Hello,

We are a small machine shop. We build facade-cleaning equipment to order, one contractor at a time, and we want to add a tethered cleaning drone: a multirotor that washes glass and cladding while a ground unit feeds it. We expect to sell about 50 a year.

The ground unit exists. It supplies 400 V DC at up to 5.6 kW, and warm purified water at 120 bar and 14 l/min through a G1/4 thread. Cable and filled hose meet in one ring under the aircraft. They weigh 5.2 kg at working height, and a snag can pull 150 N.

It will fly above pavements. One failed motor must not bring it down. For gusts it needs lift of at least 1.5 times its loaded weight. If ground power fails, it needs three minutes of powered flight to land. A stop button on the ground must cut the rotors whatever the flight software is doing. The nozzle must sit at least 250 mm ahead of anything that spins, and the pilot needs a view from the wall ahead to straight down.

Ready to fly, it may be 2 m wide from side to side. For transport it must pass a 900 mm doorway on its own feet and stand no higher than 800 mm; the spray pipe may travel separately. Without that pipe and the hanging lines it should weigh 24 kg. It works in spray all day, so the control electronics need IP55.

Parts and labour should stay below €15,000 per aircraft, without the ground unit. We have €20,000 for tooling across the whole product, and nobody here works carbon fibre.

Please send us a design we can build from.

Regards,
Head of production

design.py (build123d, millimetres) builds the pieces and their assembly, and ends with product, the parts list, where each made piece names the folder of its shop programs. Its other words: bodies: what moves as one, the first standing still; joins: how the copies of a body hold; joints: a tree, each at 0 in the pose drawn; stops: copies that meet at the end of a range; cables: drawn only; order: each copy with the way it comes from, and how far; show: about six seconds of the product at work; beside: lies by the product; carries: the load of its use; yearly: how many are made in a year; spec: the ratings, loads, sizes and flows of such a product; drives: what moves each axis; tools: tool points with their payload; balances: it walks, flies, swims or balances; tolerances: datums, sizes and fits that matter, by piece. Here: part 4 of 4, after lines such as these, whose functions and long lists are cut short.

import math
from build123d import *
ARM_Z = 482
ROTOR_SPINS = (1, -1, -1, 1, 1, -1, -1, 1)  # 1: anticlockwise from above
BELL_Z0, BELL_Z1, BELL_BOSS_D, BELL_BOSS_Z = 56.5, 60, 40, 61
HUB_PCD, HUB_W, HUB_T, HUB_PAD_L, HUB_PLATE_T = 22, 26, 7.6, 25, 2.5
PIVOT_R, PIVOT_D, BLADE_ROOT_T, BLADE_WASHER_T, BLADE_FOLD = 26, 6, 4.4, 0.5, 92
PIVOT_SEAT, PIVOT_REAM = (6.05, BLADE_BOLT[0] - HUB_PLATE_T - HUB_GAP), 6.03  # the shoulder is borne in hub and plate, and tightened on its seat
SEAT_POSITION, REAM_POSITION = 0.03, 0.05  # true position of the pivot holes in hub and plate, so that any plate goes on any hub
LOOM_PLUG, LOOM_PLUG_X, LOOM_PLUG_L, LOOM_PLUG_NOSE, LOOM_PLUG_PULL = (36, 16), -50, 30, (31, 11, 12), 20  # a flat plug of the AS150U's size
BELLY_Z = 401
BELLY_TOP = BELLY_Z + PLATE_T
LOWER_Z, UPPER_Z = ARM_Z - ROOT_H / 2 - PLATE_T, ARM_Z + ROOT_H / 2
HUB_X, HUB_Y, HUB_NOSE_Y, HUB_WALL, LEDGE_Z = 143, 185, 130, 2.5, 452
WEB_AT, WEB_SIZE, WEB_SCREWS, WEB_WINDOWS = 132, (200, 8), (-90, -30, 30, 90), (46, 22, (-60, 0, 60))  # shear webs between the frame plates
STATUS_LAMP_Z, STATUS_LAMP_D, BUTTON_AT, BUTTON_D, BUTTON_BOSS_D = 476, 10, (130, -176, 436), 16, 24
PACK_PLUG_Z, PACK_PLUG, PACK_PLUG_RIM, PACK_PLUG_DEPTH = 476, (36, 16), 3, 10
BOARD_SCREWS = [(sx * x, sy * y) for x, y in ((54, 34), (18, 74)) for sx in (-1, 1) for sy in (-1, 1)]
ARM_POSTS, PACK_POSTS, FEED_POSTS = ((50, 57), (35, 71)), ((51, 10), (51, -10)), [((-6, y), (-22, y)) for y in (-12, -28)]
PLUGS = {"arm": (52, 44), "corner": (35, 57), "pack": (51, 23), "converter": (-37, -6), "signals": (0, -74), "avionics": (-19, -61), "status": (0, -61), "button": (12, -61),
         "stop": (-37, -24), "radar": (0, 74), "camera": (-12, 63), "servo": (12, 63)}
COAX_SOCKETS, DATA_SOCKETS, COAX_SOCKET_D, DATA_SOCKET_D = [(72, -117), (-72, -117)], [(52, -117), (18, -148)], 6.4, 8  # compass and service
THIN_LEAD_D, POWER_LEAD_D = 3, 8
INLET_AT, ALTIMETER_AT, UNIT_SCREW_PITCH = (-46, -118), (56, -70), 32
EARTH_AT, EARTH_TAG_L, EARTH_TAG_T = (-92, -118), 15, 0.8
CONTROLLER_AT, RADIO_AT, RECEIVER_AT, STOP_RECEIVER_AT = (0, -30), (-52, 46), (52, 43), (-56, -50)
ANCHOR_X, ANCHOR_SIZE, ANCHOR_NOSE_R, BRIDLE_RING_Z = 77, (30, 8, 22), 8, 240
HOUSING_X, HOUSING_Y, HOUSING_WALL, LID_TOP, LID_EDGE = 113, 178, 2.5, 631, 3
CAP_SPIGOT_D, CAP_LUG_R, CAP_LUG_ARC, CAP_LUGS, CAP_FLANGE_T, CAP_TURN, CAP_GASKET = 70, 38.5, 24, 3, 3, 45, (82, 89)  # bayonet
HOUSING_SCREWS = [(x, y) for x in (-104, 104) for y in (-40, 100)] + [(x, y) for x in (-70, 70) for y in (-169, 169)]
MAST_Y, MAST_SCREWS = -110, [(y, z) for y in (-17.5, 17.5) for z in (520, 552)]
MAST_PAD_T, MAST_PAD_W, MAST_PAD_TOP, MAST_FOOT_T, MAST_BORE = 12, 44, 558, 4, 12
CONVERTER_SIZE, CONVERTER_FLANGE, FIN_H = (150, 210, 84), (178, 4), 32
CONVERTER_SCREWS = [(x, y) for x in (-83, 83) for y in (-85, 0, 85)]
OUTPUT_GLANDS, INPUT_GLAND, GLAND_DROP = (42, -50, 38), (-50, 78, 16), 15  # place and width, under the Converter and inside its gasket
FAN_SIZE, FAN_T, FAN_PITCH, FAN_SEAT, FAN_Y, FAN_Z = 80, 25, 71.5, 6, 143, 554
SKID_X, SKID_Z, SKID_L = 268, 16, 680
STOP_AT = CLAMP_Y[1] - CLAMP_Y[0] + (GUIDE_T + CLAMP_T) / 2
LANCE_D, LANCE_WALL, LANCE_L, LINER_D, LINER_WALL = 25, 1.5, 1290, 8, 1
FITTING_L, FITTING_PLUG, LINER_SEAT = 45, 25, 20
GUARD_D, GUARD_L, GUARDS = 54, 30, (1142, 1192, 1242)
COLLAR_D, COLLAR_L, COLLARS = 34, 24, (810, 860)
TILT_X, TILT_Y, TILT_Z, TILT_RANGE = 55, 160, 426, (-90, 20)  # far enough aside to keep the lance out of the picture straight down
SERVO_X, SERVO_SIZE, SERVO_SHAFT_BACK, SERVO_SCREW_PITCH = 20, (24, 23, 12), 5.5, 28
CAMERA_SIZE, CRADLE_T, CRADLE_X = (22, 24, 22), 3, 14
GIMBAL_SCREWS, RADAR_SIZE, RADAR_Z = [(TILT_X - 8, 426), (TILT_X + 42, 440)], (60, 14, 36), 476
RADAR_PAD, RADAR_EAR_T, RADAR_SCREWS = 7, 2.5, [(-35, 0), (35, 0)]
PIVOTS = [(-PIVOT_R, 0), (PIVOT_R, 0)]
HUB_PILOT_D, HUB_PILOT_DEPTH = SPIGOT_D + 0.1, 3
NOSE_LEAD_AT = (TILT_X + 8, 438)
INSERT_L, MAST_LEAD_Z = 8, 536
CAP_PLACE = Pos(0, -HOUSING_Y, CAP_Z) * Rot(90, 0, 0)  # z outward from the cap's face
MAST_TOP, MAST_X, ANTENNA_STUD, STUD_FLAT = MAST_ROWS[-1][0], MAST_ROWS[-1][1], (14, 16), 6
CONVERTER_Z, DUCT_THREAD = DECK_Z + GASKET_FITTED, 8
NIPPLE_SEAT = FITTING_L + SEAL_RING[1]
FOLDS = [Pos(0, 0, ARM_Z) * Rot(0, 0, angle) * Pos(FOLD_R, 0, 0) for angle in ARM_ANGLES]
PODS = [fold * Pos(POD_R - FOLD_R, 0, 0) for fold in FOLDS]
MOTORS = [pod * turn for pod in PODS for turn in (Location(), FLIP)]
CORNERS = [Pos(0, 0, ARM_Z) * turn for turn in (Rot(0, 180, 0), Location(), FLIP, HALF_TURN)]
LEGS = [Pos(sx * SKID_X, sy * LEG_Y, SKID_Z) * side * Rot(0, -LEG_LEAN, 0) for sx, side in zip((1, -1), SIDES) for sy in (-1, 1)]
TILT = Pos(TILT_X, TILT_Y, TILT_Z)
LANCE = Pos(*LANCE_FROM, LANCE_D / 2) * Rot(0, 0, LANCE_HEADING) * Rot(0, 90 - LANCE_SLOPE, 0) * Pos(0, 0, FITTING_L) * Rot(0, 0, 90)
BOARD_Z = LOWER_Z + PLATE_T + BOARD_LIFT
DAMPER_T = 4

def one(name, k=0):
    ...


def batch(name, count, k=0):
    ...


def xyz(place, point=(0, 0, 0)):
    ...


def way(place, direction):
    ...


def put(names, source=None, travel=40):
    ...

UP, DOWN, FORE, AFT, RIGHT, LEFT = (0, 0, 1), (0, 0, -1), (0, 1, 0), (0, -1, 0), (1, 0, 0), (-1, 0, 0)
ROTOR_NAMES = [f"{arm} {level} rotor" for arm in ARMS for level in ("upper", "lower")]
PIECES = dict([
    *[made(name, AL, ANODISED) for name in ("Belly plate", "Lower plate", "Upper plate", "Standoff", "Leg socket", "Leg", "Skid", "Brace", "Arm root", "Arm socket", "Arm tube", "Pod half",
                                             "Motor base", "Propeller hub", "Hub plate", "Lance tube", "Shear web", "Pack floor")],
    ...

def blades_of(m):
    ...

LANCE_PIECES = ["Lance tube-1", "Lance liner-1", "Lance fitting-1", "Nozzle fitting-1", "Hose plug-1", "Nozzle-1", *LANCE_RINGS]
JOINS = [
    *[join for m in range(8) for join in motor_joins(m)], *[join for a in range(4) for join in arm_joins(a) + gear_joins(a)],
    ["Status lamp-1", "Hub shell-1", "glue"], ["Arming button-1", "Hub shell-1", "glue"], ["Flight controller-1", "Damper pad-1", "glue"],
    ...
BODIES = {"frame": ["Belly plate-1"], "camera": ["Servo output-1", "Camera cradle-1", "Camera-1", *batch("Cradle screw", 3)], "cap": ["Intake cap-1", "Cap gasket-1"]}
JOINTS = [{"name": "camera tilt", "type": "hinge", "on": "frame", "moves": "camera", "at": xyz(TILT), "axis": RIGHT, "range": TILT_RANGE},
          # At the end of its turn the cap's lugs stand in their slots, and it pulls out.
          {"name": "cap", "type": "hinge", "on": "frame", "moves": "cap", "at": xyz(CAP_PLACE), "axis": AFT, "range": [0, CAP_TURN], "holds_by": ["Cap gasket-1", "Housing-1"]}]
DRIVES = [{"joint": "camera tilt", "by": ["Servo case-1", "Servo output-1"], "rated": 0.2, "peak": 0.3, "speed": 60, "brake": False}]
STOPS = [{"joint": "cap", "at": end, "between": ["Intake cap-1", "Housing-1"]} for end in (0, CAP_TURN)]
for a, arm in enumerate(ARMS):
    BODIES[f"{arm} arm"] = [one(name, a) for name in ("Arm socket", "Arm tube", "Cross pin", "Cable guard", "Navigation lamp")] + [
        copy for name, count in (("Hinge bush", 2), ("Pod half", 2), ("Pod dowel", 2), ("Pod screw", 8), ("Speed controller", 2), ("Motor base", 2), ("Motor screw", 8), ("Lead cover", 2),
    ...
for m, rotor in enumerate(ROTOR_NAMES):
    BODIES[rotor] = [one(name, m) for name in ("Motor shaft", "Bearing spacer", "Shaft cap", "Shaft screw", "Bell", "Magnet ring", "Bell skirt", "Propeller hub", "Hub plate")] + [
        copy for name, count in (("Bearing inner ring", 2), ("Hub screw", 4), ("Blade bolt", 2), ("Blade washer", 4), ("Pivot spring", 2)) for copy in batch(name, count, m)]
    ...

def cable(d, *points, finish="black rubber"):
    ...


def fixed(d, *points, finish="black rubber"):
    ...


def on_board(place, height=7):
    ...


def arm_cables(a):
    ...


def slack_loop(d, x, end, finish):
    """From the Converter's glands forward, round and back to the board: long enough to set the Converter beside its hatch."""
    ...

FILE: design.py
def from_bay(d, start, plug, x):
    """Up through the Lower plate's tail window, and over the board's edge."""
    end = on_board(PLUGS[plug])
    return fixed(d, *start, ((x, -104, LOWER_Z), UP), ((end[0], -86, end[2] + 3), FORE), (end, (0, 1, -0.3)))


def mast_lead(side, socket, y):
    return fixed(THIN_LEAD_D, ((*socket, UPPER_Z + 13), UP), ((side * (HOUSING_X - MAST_PAD_T), MAST_Y + y, MAST_LEAD_Z), (side, 0, 0)), ((side * HOUSING_X, MAST_Y + y, MAST_LEAD_Z), (side, 0, 0)),
                 ((side * 140, MAST_Y + y, 550), (side * 0.7, 0, 0.7)), ((side * MAST_X, MAST_Y + y, MAST_TOP - ANTENNA_STUD[1]), UP))


LUG_Z, LOOP_Y, LOOP_Z = 11, 45, CONVERTER_Z - GLAND_DROP + 5.5
BAY_Z, CONTROLLER_TOP, SOCKET_Z = BELLY_TOP + 14, BELLY_TOP + DAMPER_T + 30, UPPER_Z - 9
CONTROLLER_TAIL, CONTROLLER_NOSE = CONTROLLER_AT[1] - 42, CONTROLLER_AT[1] + 42
# Rails
#   400 V DC, 15 A: ground unit, tether, Tether inlet, Converter (fused, isolated, 96 %). Hover draws 4.15 kW, the Converter's limit 5.6 kW.
#   Earth: from the inlet to the Earth screw in the Belly plate, and by a third core to the Converter's case.
#   49 V: hover with the payload is 3235 W at the shafts; with motors and controllers at 83 % and 40 W of avionics, 80 A of the Converter's 110 A.
#     At full thrust the rail sinks to 42 V: 70 A an arm, 280 A in all, of which each Reserve pack gives 85 A.
#     If the Converter drops out then, each pack gives 140 A until the Flight controller has throttled back to 180 A in all, within 1 s.
#     The packs float on the rail at 4.08 V a cell, so they stay charged and take the rotors' braking energy. Packs and Converter report over CAN.
#     While the packs are low, the Converter lowers the rail to hold their charge to 1 C. They are charged and changed as a pair.
#     Leads of 16 mm2 (Converter), 10 mm2 (packs) and 6 mm2 (arms) end in lugs on the board's M5 terminals of 90 A, 140 A for 3 s; the Converter's have two each.
#     From there: four Loom sockets, Loom plugs and looms, and eight Speed controllers of 60 V, each with its own fuse.
#   12 V, 1.8 A, from a regulator on the board: Radio; behind a fuse each, Wall radar, Camera and each corner's two lamps. 1.3 A in all.
#   5 V A and 5 V B, 1.8 A each, from two more. A feeds only the Flight controller; B its second input, the Stop receiver, the Status lamp and, behind a fuse, the servo.
#     Satellite receiver, compass and Altimeter hang on the controller's current-limited ports.
#   12 V, 0.75 A, from the Converter itself: Fan.
# Stop: one wire, laid as a ring with two pins at each unit, joins the Converter's inhibit input and the stop inputs of both packs' main switches. Grounding it latches all three off, and the rail is dead.
#   It is grounded by the Arming button, and by the Stop receiver's relay, which the ground stop button trips over the tether's pilot pair or by radio.
#   No software lies in that path. One break stops nothing and leaves every unit on the ring; before each flight the board opens the ring at one point and sends a test current round it.
#   The leads of Button and Stop receiver have two cores to the ring and two to the return. A lost tether alone leaves the packs on for the landing.
#   The packs switch on when the Converter raises the rail with that wire free; after landing, the button switches the aircraft off.
# Each Stator has three phase leads from the Speed controller in its own Pod half; it needs no encoder and has no brake.
# Each loom also carries both throttles from the Flight controller, by way of the Power board, the lamp's 12 V and their return.
# The compass is in the Satellite antenna, 200 from the nearest heavy lead. The service socket behind the Intake cap is the controller's USB port.
CABLES = [
    *[lead for a in range(4) for lead in arm_cables(a)],
    fixed(POWER_LEAD_D, ((*INLET_AT, BELLY_Z + 26), UP), ((*INLET_AT, LOWER_Z + 2), UP), ((INPUT_GLAND[0], -90, LOOP_Z), FORE), ((INPUT_GLAND[0], INPUT_GLAND[1] - 8, LOOP_Z), FORE), finish="orange rubber"),
    fixed(THIN_LEAD_D, ((INLET_AT[0] - 10, INLET_AT[1], BELLY_TOP + 12), LEFT), ((EARTH_AT[0] + EARTH_TAG_L, EARTH_AT[1], BELLY_TOP + 2), LEFT), finish="green rubber"),
    fixed(THIN_LEAD_D, ((INLET_AT[0], INLET_AT[1] + 10, BAY_Z), FORE), ((STOP_RECEIVER_AT[0], STOP_RECEIVER_AT[1] - 25, BAY_Z - 4), FORE)),
    slack_loop(POWER_LEAD_D, 46, on_board(FEED_POSTS[0][0], LUG_Z + 1), "red rubber"), slack_loop(POWER_LEAD_D, 55, on_board(FEED_POSTS[0][1], LUG_Z + 1), "black rubber"),

    fixed(THIN_LEAD_D, ((30, OUTPUT_GLANDS[1] + 8, LOOP_Z), FORE), ((30, LOOP_Y - 10, LOOP_Z), FORE), ((15, LOOP_Y + 5, LOOP_Z), LEFT), ((4, LOOP_Y - 10, LOOP_Z + 5), AFT), ((-18, 8, LOOP_Z + 3), LEFT),
          (on_board(PLUGS["converter"]), DOWN)),
    *[fixed(d, ((side * (HUB_X - HUB_WALL), side * y, PACK_PLUG_Z + 3), (-side, 0, 0)), ((side * (WEB_AT - 8), side * y, PACK_PLUG_Z + 3), (-side, 0, 0)),
            (on_board((side * end[0], side * end[1]), height), (-side, 0, 0)), finish=colour) for side in (1, -1) for d, y, end, height, colour in (
        (6.5, 6, PACK_POSTS[0], LUG_Z, "red rubber"), (6.5, -6, PACK_POSTS[1], LUG_Z, "black rubber"), (THIN_LEAD_D, 14, PLUGS["pack"], 7, "black rubber"))],
    *[from_bay(4, [((x, CONTROLLER_TAIL, CONTROLLER_TOP - 6), AFT)], plug, x) for x, plug in ((0, "signals"), (-15, "avionics"))],
    from_bay(THIN_LEAD_D, [((BUTTON_AT[0], BUTTON_AT[1] + 26, BUTTON_AT[2]), FORE), ((100, -126, BUTTON_AT[2]), LEFT), ((50, -126, BUTTON_AT[2]), LEFT)], "button", 24),
    fixed(THIN_LEAD_D, ((STOP_RECEIVER_AT[0] - 16, -30, BELLY_TOP + 16), UP), ((-74, -26, BOARD_Z), UP), ((-56, -24, BOARD_Z + 14), RIGHT), (on_board(PLUGS["stop"]), (1, 0, -0.4))),
    *[fixed(4, ((side * 12, CONTROLLER_NOSE, BAY_Z), FORE), ((x - side * 22, 28, BAY_Z), (side, 0, 0))) for side, (x, _) in ((-1, RADIO_AT), (1, RECEIVER_AT))],
    fixed(THIN_LEAD_D, ((*ALTIMETER_AT, BELLY_Z), UP), ((*ALTIMETER_AT, BELLY_TOP + 6), UP), ((22, ALTIMETER_AT[1] + 10, BAY_Z + 10), LEFT)),
    fixed(THIN_LEAD_D, ((0, 14 - HUB_Y, STATUS_LAMP_Z), FORE), ((4, -WEB_AT, STATUS_LAMP_Z + 8), FORE), ((5, -80, STATUS_LAMP_Z + 13), FORE), (on_board(PLUGS["status"]), (0, 1, -0.8))),
    fixed(4, ((0, HUB_Y + RADAR_PAD, RADAR_Z), AFT), ((0, HUB_Y - 20, RADAR_Z), AFT), (on_board(PLUGS["radar"]), AFT)),
    fixed(THIN_LEAD_D, ((62, CONVERTER_SIZE[1] / 2, CONVERTER_Z + 18), FORE), ((62, FAN_Y - 8, CONVERTER_Z + 18), FORE), ((FAN_SIZE / 2, FAN_Y + 12, CONVERTER_Z + 22), LEFT)),
    *[fixed(THIN_LEAD_D, ((x, y - 20, BELLY_TOP + h), UP), ((x * 1.2, y - 44, LOWER_Z - 16), AFT), ((socket[0], -92, LOWER_Z - 16), AFT), ((*socket, LOWER_Z + 8), UP), ((*socket, SOCKET_Z), UP))
      for (x, y), h, socket in zip((RECEIVER_AT, RADIO_AT), (18, 22), COAX_SOCKETS)],
    mast_lead(1, COAX_SOCKETS[0], -2), mast_lead(-1, COAX_SOCKETS[1], 0), mast_lead(1, DATA_SOCKETS[0], 2),
    fixed(THIN_LEAD_D, ((*DATA_SOCKETS[0], SOCKET_Z), DOWN), ((*DATA_SOCKETS[0], LOWER_Z), DOWN), ((46, -70, LOWER_Z - 22), FORE), ((22, -46, CONTROLLER_TOP - 6), LEFT)),
    fixed(THIN_LEAD_D, ((*DATA_SOCKETS[1], SOCKET_Z), DOWN), ((14, -WEB_AT, ARM_Z - 5), FORE), ((12, -114, LOWER_Z), DOWN), ((12, CONTROLLER_TAIL, CONTROLLER_TOP - 10), FORE)),
    fixed(2.5, ((TILT_X + SERVO_X + 14, TILT_Y - 14, TILT_Z + 6), UP), ((TILT_X + 22, TILT_Y - 14, TILT_Z + 18), LEFT), ((NOSE_LEAD_AT[0] + 2, HUB_NOSE_Y + 4, NOSE_LEAD_AT[1]), AFT), ((NOSE_LEAD_AT[0] + 2, HUB_NOSE_Y - 8, NOSE_LEAD_AT[1]), AFT),
          ((10, 100, LOWER_Z), UP), ((10, 80, BOARD_Z + 12), AFT), (on_board(PLUGS["servo"]), (0, -1, -0.3))),
    cable(2.5, ("camera", xyz(TILT, (-CAMERA_SIZE[0] / 2, 0, 0)), LEFT), ("frame", (TILT_X - 22, TILT_Y - 8, TILT_Z + 6), AFT), ("frame", (TILT_X - 6, HUB_NOSE_Y + 12, NOSE_LEAD_AT[1] + 4), RIGHT),
          ("frame", (NOSE_LEAD_AT[0] - 2, HUB_NOSE_Y + 2, NOSE_LEAD_AT[1]), AFT), ("frame", (NOSE_LEAD_AT[0] - 2, HUB_NOSE_Y - 8, NOSE_LEAD_AT[1]), AFT), ("frame", (-4, 100, LOWER_Z), UP),
          ("frame", (-10, 80, BOARD_Z + 12), AFT), ("frame", on_board(PLUGS["camera"]), (0, -1, -0.3))),
]


def group(name, steps, source=None, travel=60):
    return [{"group": name, "steps": steps}, put(f"@{name}", source, travel)]


def drive_steps(m):
    out, back = way(MOTORS[m], UP), way(MOTORS[m], DOWN)
    bearing = lambda k: [one("Bearing outer ring", 2 * m + k), one("Bearing inner ring", 2 * m + k)]
    rotor = [put(one("Bell", m)), put(one("Motor shaft", m), back), put(one("Magnet ring", m), back), put(one("Bell skirt", m), back)]
    motor = [put(one("Motor base", m)), put(one("Lead cover", m), way(MOTORS[m], AFT), 25), put(one("Stator", m), out), put(bearing(1), out),
             *group(f"rotor {m + 1}", rotor, out), put(one("Bearing spacer", m), back), put(bearing(0), back), put(one("Shaft cap", m), back), put(one("Shaft screw", m), back)]
    return [put(one("Pod half", m)), put(one("Pod dowel", m), out, 15), *group(f"motor {m + 1}", motor, out), put(batch("Motor screw", 4, m), back), put(one("Speed controller", m), back)]


def propeller_steps(m):
    out, washers = way(MOTORS[m], UP), batch("Blade washer", 4, m)
    blades = [step for k, blade in enumerate(blades_of(m)) for step in group(f"blade {2 * m + k + 1}", [put(one("Blade bush", 2 * m + k)), put(blade, out)], out)]
    steps = [put(one("Propeller hub", m)), put(washers[:2], out), *blades, put(washers[2:], out), put(batch("Pivot spring", 2, m), out), put(one("Hub plate", m), out), put(batch("Blade bolt", 2, m), out)]
    return [*group(f"propeller {m + 1}", steps, out), put(batch("Hub screw", 4, m), out)]


def arm_steps(a):
    fold = FOLDS[a]
    out, near, far = way(fold, RIGHT), way(fold, AFT), way(fold, FORE)
    steps = [put(one("Arm socket", a)), put(one("Hinge bush", 2 * a), near, 20), put(one("Hinge bush", 2 * a + 1), far, 20), put(one("Arm tube", a), out, 60), put(one("Cross pin", a), near, 50),
             put(one("Cable guard", a), UP), *group(f"drive {2 * a + 2}", drive_steps(2 * a + 1), DOWN), put(one("Navigation lamp", a), UP), *group(f"drive {2 * a + 1}", drive_steps(2 * a), UP),
             put(batch("Pod screw", 4, 2 * a), UP), put(batch("Pod screw", 4, 2 * a + 1), DOWN)]
    return [*group(f"arm {a + 1}", steps, out), put(one("Hinge pin", a), near, 45), put(one("Pin clip", a), DOWN, 15), put(batch("Lock screw", 2, a), out, 55),
            put(one("Loom plug", a), out, LOOM_PLUG_PULL)]


def root_steps(a):
    steps = [put(one("Arm root", a)), put(one("Root seal", a), way(FOLDS[a], RIGHT)), put(batch("Lock nut", 2, a), way(FOLDS[a], LEFT), 48), put(one("Root dowel", 2 * a), UP, 15), put(one("Root dowel", 2 * a + 1), DOWN, 15),
             put(one("Loom socket", a), UP, 15), put(one("Root filler", a), way(CORNERS[a], (0.7071, 0.7071, 0)), 15)]
    cap = [put(one("Corner cap", a)), put(one("Corner lamp", a), way(FOLDS[a], RIGHT), 15)]
    return [*group(f"root {a + 1}", steps, UP), *group(f"corner {a + 1}", cap, AFT if a < 2 else FORE)]


def skid_steps(k):
    return [put(one("Skid", k)), *[put(one(name, i), source, SKID_L / 2) for name in ("Leg tee", "Brace tee", "Skid cap") for i, source in ((2 * k, AFT), (2 * k + 1, FORE))],
            put(batch("Tee pin", 4, k), UP, 15)]


def leg_steps(k):
    along, inboard, outboard = way(LEGS[2 * k], UP), way(LEGS[2 * k], LEFT), way(LEGS[2 * k], RIGHT)
    pins = (["Red lever-1", "Gear bolt-1"], ["Gear bolt-2", "Black lever-1"])[k]
    return [put(batch("Leg", 2, k), along, 60), put(batch("Leg socket", 2, k), along, 60), put(pins, inboard, 45), put(batch("Gear nut", 2, k), outboard),
            put(batch("Pinch screw", 2, k), (AFT, FORE)[k], 30), put(batch("Pinch nut", 2, k), (FORE, AFT)[k], 20)]


def side_steps(k):
    return [put(one("Side housing", k)), put(batch("Side insert", 4, k), DOWN), *group(f"pack {k + 1}", [put(one("Reserve pack", k)), put(one("Pack pad", k), UP)], DOWN, 100),
            put(one("Pack floor", k), DOWN), put(batch("Floor screw", 4, k), DOWN)]


def brace_steps(k):
    return [put(one("Brace", k)), put(one("Brace ferrule", k), RIGHT), put(one("Brace ferrule", k + 2), LEFT),
            put([one("Ferrule screw", i) for i in (k, k + 2)], AFT), put([one("Ferrule nut", i) for i in (k, k + 2)], FORE)]


CAMERA_STEPS = [put(["Servo case-1", "Servo output-1"]), put("Camera cradle-1", LEFT), put("Cradle screw-1", LEFT), put("Camera-1", FORE), put(["Cradle screw-2", "Cradle screw-3"], AFT)]
SHELL_STEPS = [put("Hub shell-1"), put("Arming button-1", AFT), put("Gimbal bracket-1", FORE, 70),
               put(batch("Gimbal screw", 2), FORE), *group("camera", CAMERA_STEPS, DOWN), put(batch("Servo screw", 2), RIGHT), put("Wall radar-1", FORE), put(batch("Radar screw", 2), FORE)]
FRAME_STEPS = [put("Lower plate-1"), *[step for a in range(4) for step in root_steps(a)], put(batch("Shear web", 4), UP), put(batch("Root screw", 16) + batch("Corner screw", 4) + batch("Web screw", 16), DOWN)]
HOUSING_STEPS = [put("Housing-1"), put(batch("Clasp insert", 2), RIGHT), put(batch("Clasp insert", 2, 1), LEFT)]
DECK_STEPS = [put("Upper plate-1"), put(batch("Converter nut", len(CONVERTER_SCREWS)) + batch("Coax socket", 2) + batch("Data socket", 2), DOWN),
              put(["Hatch gasket-1", *batch("Coax socket nut", 2), *batch("Data socket nut", 2)], UP), *group("housing", HOUSING_STEPS, UP, 120), put(batch("Housing screw", len(HOUSING_SCREWS)), DOWN)]
DUCT_STEPS = [put("Air duct-1"), put(batch("Fan insert", 4), FORE), put("Fan-1", FORE), put(batch("Fan screw", 4), FORE)]
CONVERTER_STEPS = [put("Converter-1"), *group("duct", DUCT_STEPS, UP, 90), put(batch("Duct screw", 4), UP)]
CAP_STEPS = [{"group": "cap", "steps": [put("Intake cap-1"), put("Cap gasket-1", FORE)]}, {**put("@cap", AFT), "turn": {"at": xyz(CAP_PLACE), "axis": AFT, "angle": CAP_TURN}}]
LID_STEPS = [put("Lid-1"), put(batch("Clasp insert", 2, 2), RIGHT), put(batch("Clasp insert", 2, 3), LEFT), put("Top bracket-1", UP), put(batch("Bracket screw", 2), DOWN)]
LANCE_OUT, LANCE_BACK = way(LANCE, UP), way(LANCE, DOWN)
LINER_STEPS = [put("Lance liner-1"), put("Lance fitting-1", LANCE_BACK), put("Nozzle fitting-1", LANCE_OUT)]
LANCE_STEPS = [put("Lance tube-1"), *group("liner", LINER_STEPS, LANCE_BACK, LANCE_L + 2 * FITTING_L), put("Lance stop-1", LANCE_BACK, STOP_AT + 2 * FITTING_L),
               *[put(one("Lance collar", k), LANCE_OUT, LANCE_L / 2) for k in range(len(COLLARS))], *[put(one("Lance guard", k), LANCE_OUT, 220) for k in range(len(GUARDS))],
               put("Hose plug-1", LANCE_BACK), put("Nozzle-1", LANCE_OUT)]
ORDER = [
    *skid_steps(0), *[step for k in range(2) for step in group(f"brace {k + 1}", brace_steps(k), LEFT, 30)], *group("left skid", skid_steps(1), LEFT),
    put(["Gear bolt-3", "Gear bolt-4", "Gear bolt-5", "Red lever-2"], AFT, 45), put(batch("Gear nut", 4, 1), FORE), *leg_steps(0), *leg_steps(1),
    put("Belly plate-1", UP), put(batch("Leg screw", 16), UP), put(["Lance clamp-1", "Lance guide-1", *batch("Tether anchor", 2), "Tether inlet-1", "Altimeter-1", *batch("Drain valve", 2)], DOWN),
    put(batch("Clamp screw", 4) + batch("Unit screw", 4) + batch("Anchor screw", 4), UP), put(batch("Standoff", 8), UP), put(batch("Standoff screw", 8), DOWN),
    put("Earth screw-1", DOWN), put("Earth tag-1", UP), put("Earth nut-1", UP), put("Hub vent-1", DOWN), put("Hub vent nut-1", UP),
    put(["Damper pad-1", "Radio-1", "Satellite receiver-1", "Stop receiver-1", "Hub gasket-1"], UP), put("Flight controller-1", UP),
    *group("hub shell", SHELL_STEPS, UP, 80), put(batch("Shell screw", 4), DOWN), *group("frame", FRAME_STEPS, UP), put(batch("Standoff screw", 8, 1), UP), put("Status lamp-1", AFT),
    put(batch("Board spacer", len(BOARD_SCREWS)), UP), put("Power board-1", UP), put(batch("Board screw", len(BOARD_SCREWS)), UP),
    # The packs' leads are bolted to the board while the hub is open; the Converter's, and the leads under the deck's sockets, through the hatch.
    put("Pack plug-1", RIGHT), put("Pack plug-2", LEFT),
    *group("deck", DECK_STEPS, UP), put(batch("Root screw", 16, 1) + batch("Corner screw", 4, 1) + batch("Web screw", 16, 1), UP),
    *[step for k, (out, behind, antenna) in enumerate(((RIGHT, AFT, "Satellite antenna-1"), (LEFT, FORE, "Radio antenna-1"))) for step in (
        *group(f"mast {k + 1}", [put(one("Antenna mast", k)), put(antenna, UP), put(one("Antenna screw", k), behind)], out), put(batch("Mast screw", 4, k), out, 20),
        *group(f"side housing {k + 1}", side_steps(k), out, 140), put(batch("Side screw", 4, k), DOWN))],
    *group("converter", CONVERTER_STEPS, UP, 130), put(batch("Converter screw", len(CONVERTER_SCREWS)), UP), *CAP_STEPS,
    *group("lid", LID_STEPS, UP, 90),
    *[step for k, out in enumerate((RIGHT, LEFT)) for step in (put(batch("Lid clasp", 2, k), out), put(batch("Clasp screw", 2, k) + batch("Clasp screw", 2, k + 2), out))],
    put("Clamp jaw-1", DOWN), put(batch("Thumb screw", 2), DOWN),
    *[step for a in range(4) for step in arm_steps(a)], *[step for m in range(8) for step in propeller_steps(m)],
    *group("lance", LANCE_STEPS, UP),
]

TOLERANCES = {
    "Propeller hub": {"general": "ISO 2768-mK", "datums": [[PIVOT_R / 2, 0, BELL_BOSS_Z], [0, HUB_PILOT_D / 2, BELL_BOSS_Z + HUB_PILOT_DEPTH / 2]],
                      "features": [{"at": [x, y, BELL_BOSS_Z + HUB_T - PIVOT_SEAT[1] / 2], "position": SEAT_POSITION} for x, y in PIVOTS]},
    "Hub plate": {"general": "ISO 2768-mK", "datums": [[0, 0, 0], [PIVOT_R, PIVOT_REAM / 2, HUB_PLATE_T / 2]],
                  "features": [{"at": [x, y, HUB_PLATE_T / 2], "position": REAM_POSITION} for x, y in PIVOTS]},
}

product = {
    "name": "Tethered facade-washing multirotor",
    "yearly": 50,
    "pieces": PIECES,
    "bodies": BODIES,
    "joins": JOINS,
    "joints": JOINTS,
    "stops": STOPS,
    "drives": DRIVES,
    "tools": [{"on": "Tether anchor-1", "at": [0, 0, BRIDLE_RING_Z], "payload_kg": 5.2}],
    "balances": True,
    "beside": LANCE_PIECES,  # tether, bridle, hose and ground unit are left out
    "cables": CABLES,
    "order": ORDER,
    "tolerances": TOLERANCES,
    "carries": [{"on": batch("Tether anchor", 2), "newtons": 150}],
    "show": [
        {"light": True, "move": {"camera tilt": -90, **{rotor: 360 * spin for rotor, spin in zip(ROTOR_NAMES, ROTOR_SPINS)}}, "seconds": 2},
        {"move": {"camera tilt": 0, **{rotor: 2160 * spin for rotor, spin in zip(ROTOR_NAMES, ROTOR_SPINS)}}, "seconds": 4, "steady": True},
    ],
    "spec": {
        "grams": 24000,
        "volts": 400, "watts": 5600,
        "mates": [["Lance fitting-1", "G1/4"]],
        "loads": [{"on": one("Pod half", 2 * a), "newtons": 155, "way": UP, "at": xyz(PODS[a])} for a in range(4)] + [{"in": "Lance liner-1", "bar": 120}],
        "flows": [{"of": "water", "bar": 120, "in": xyz(LANCE, (0, 0, -NIPPLE_SEAT - 22)), "out": xyz(LANCE, (0, 0, LANCE_L + NIPPLE_SEAT + 10)), "bore": 1.2}],
    },
}
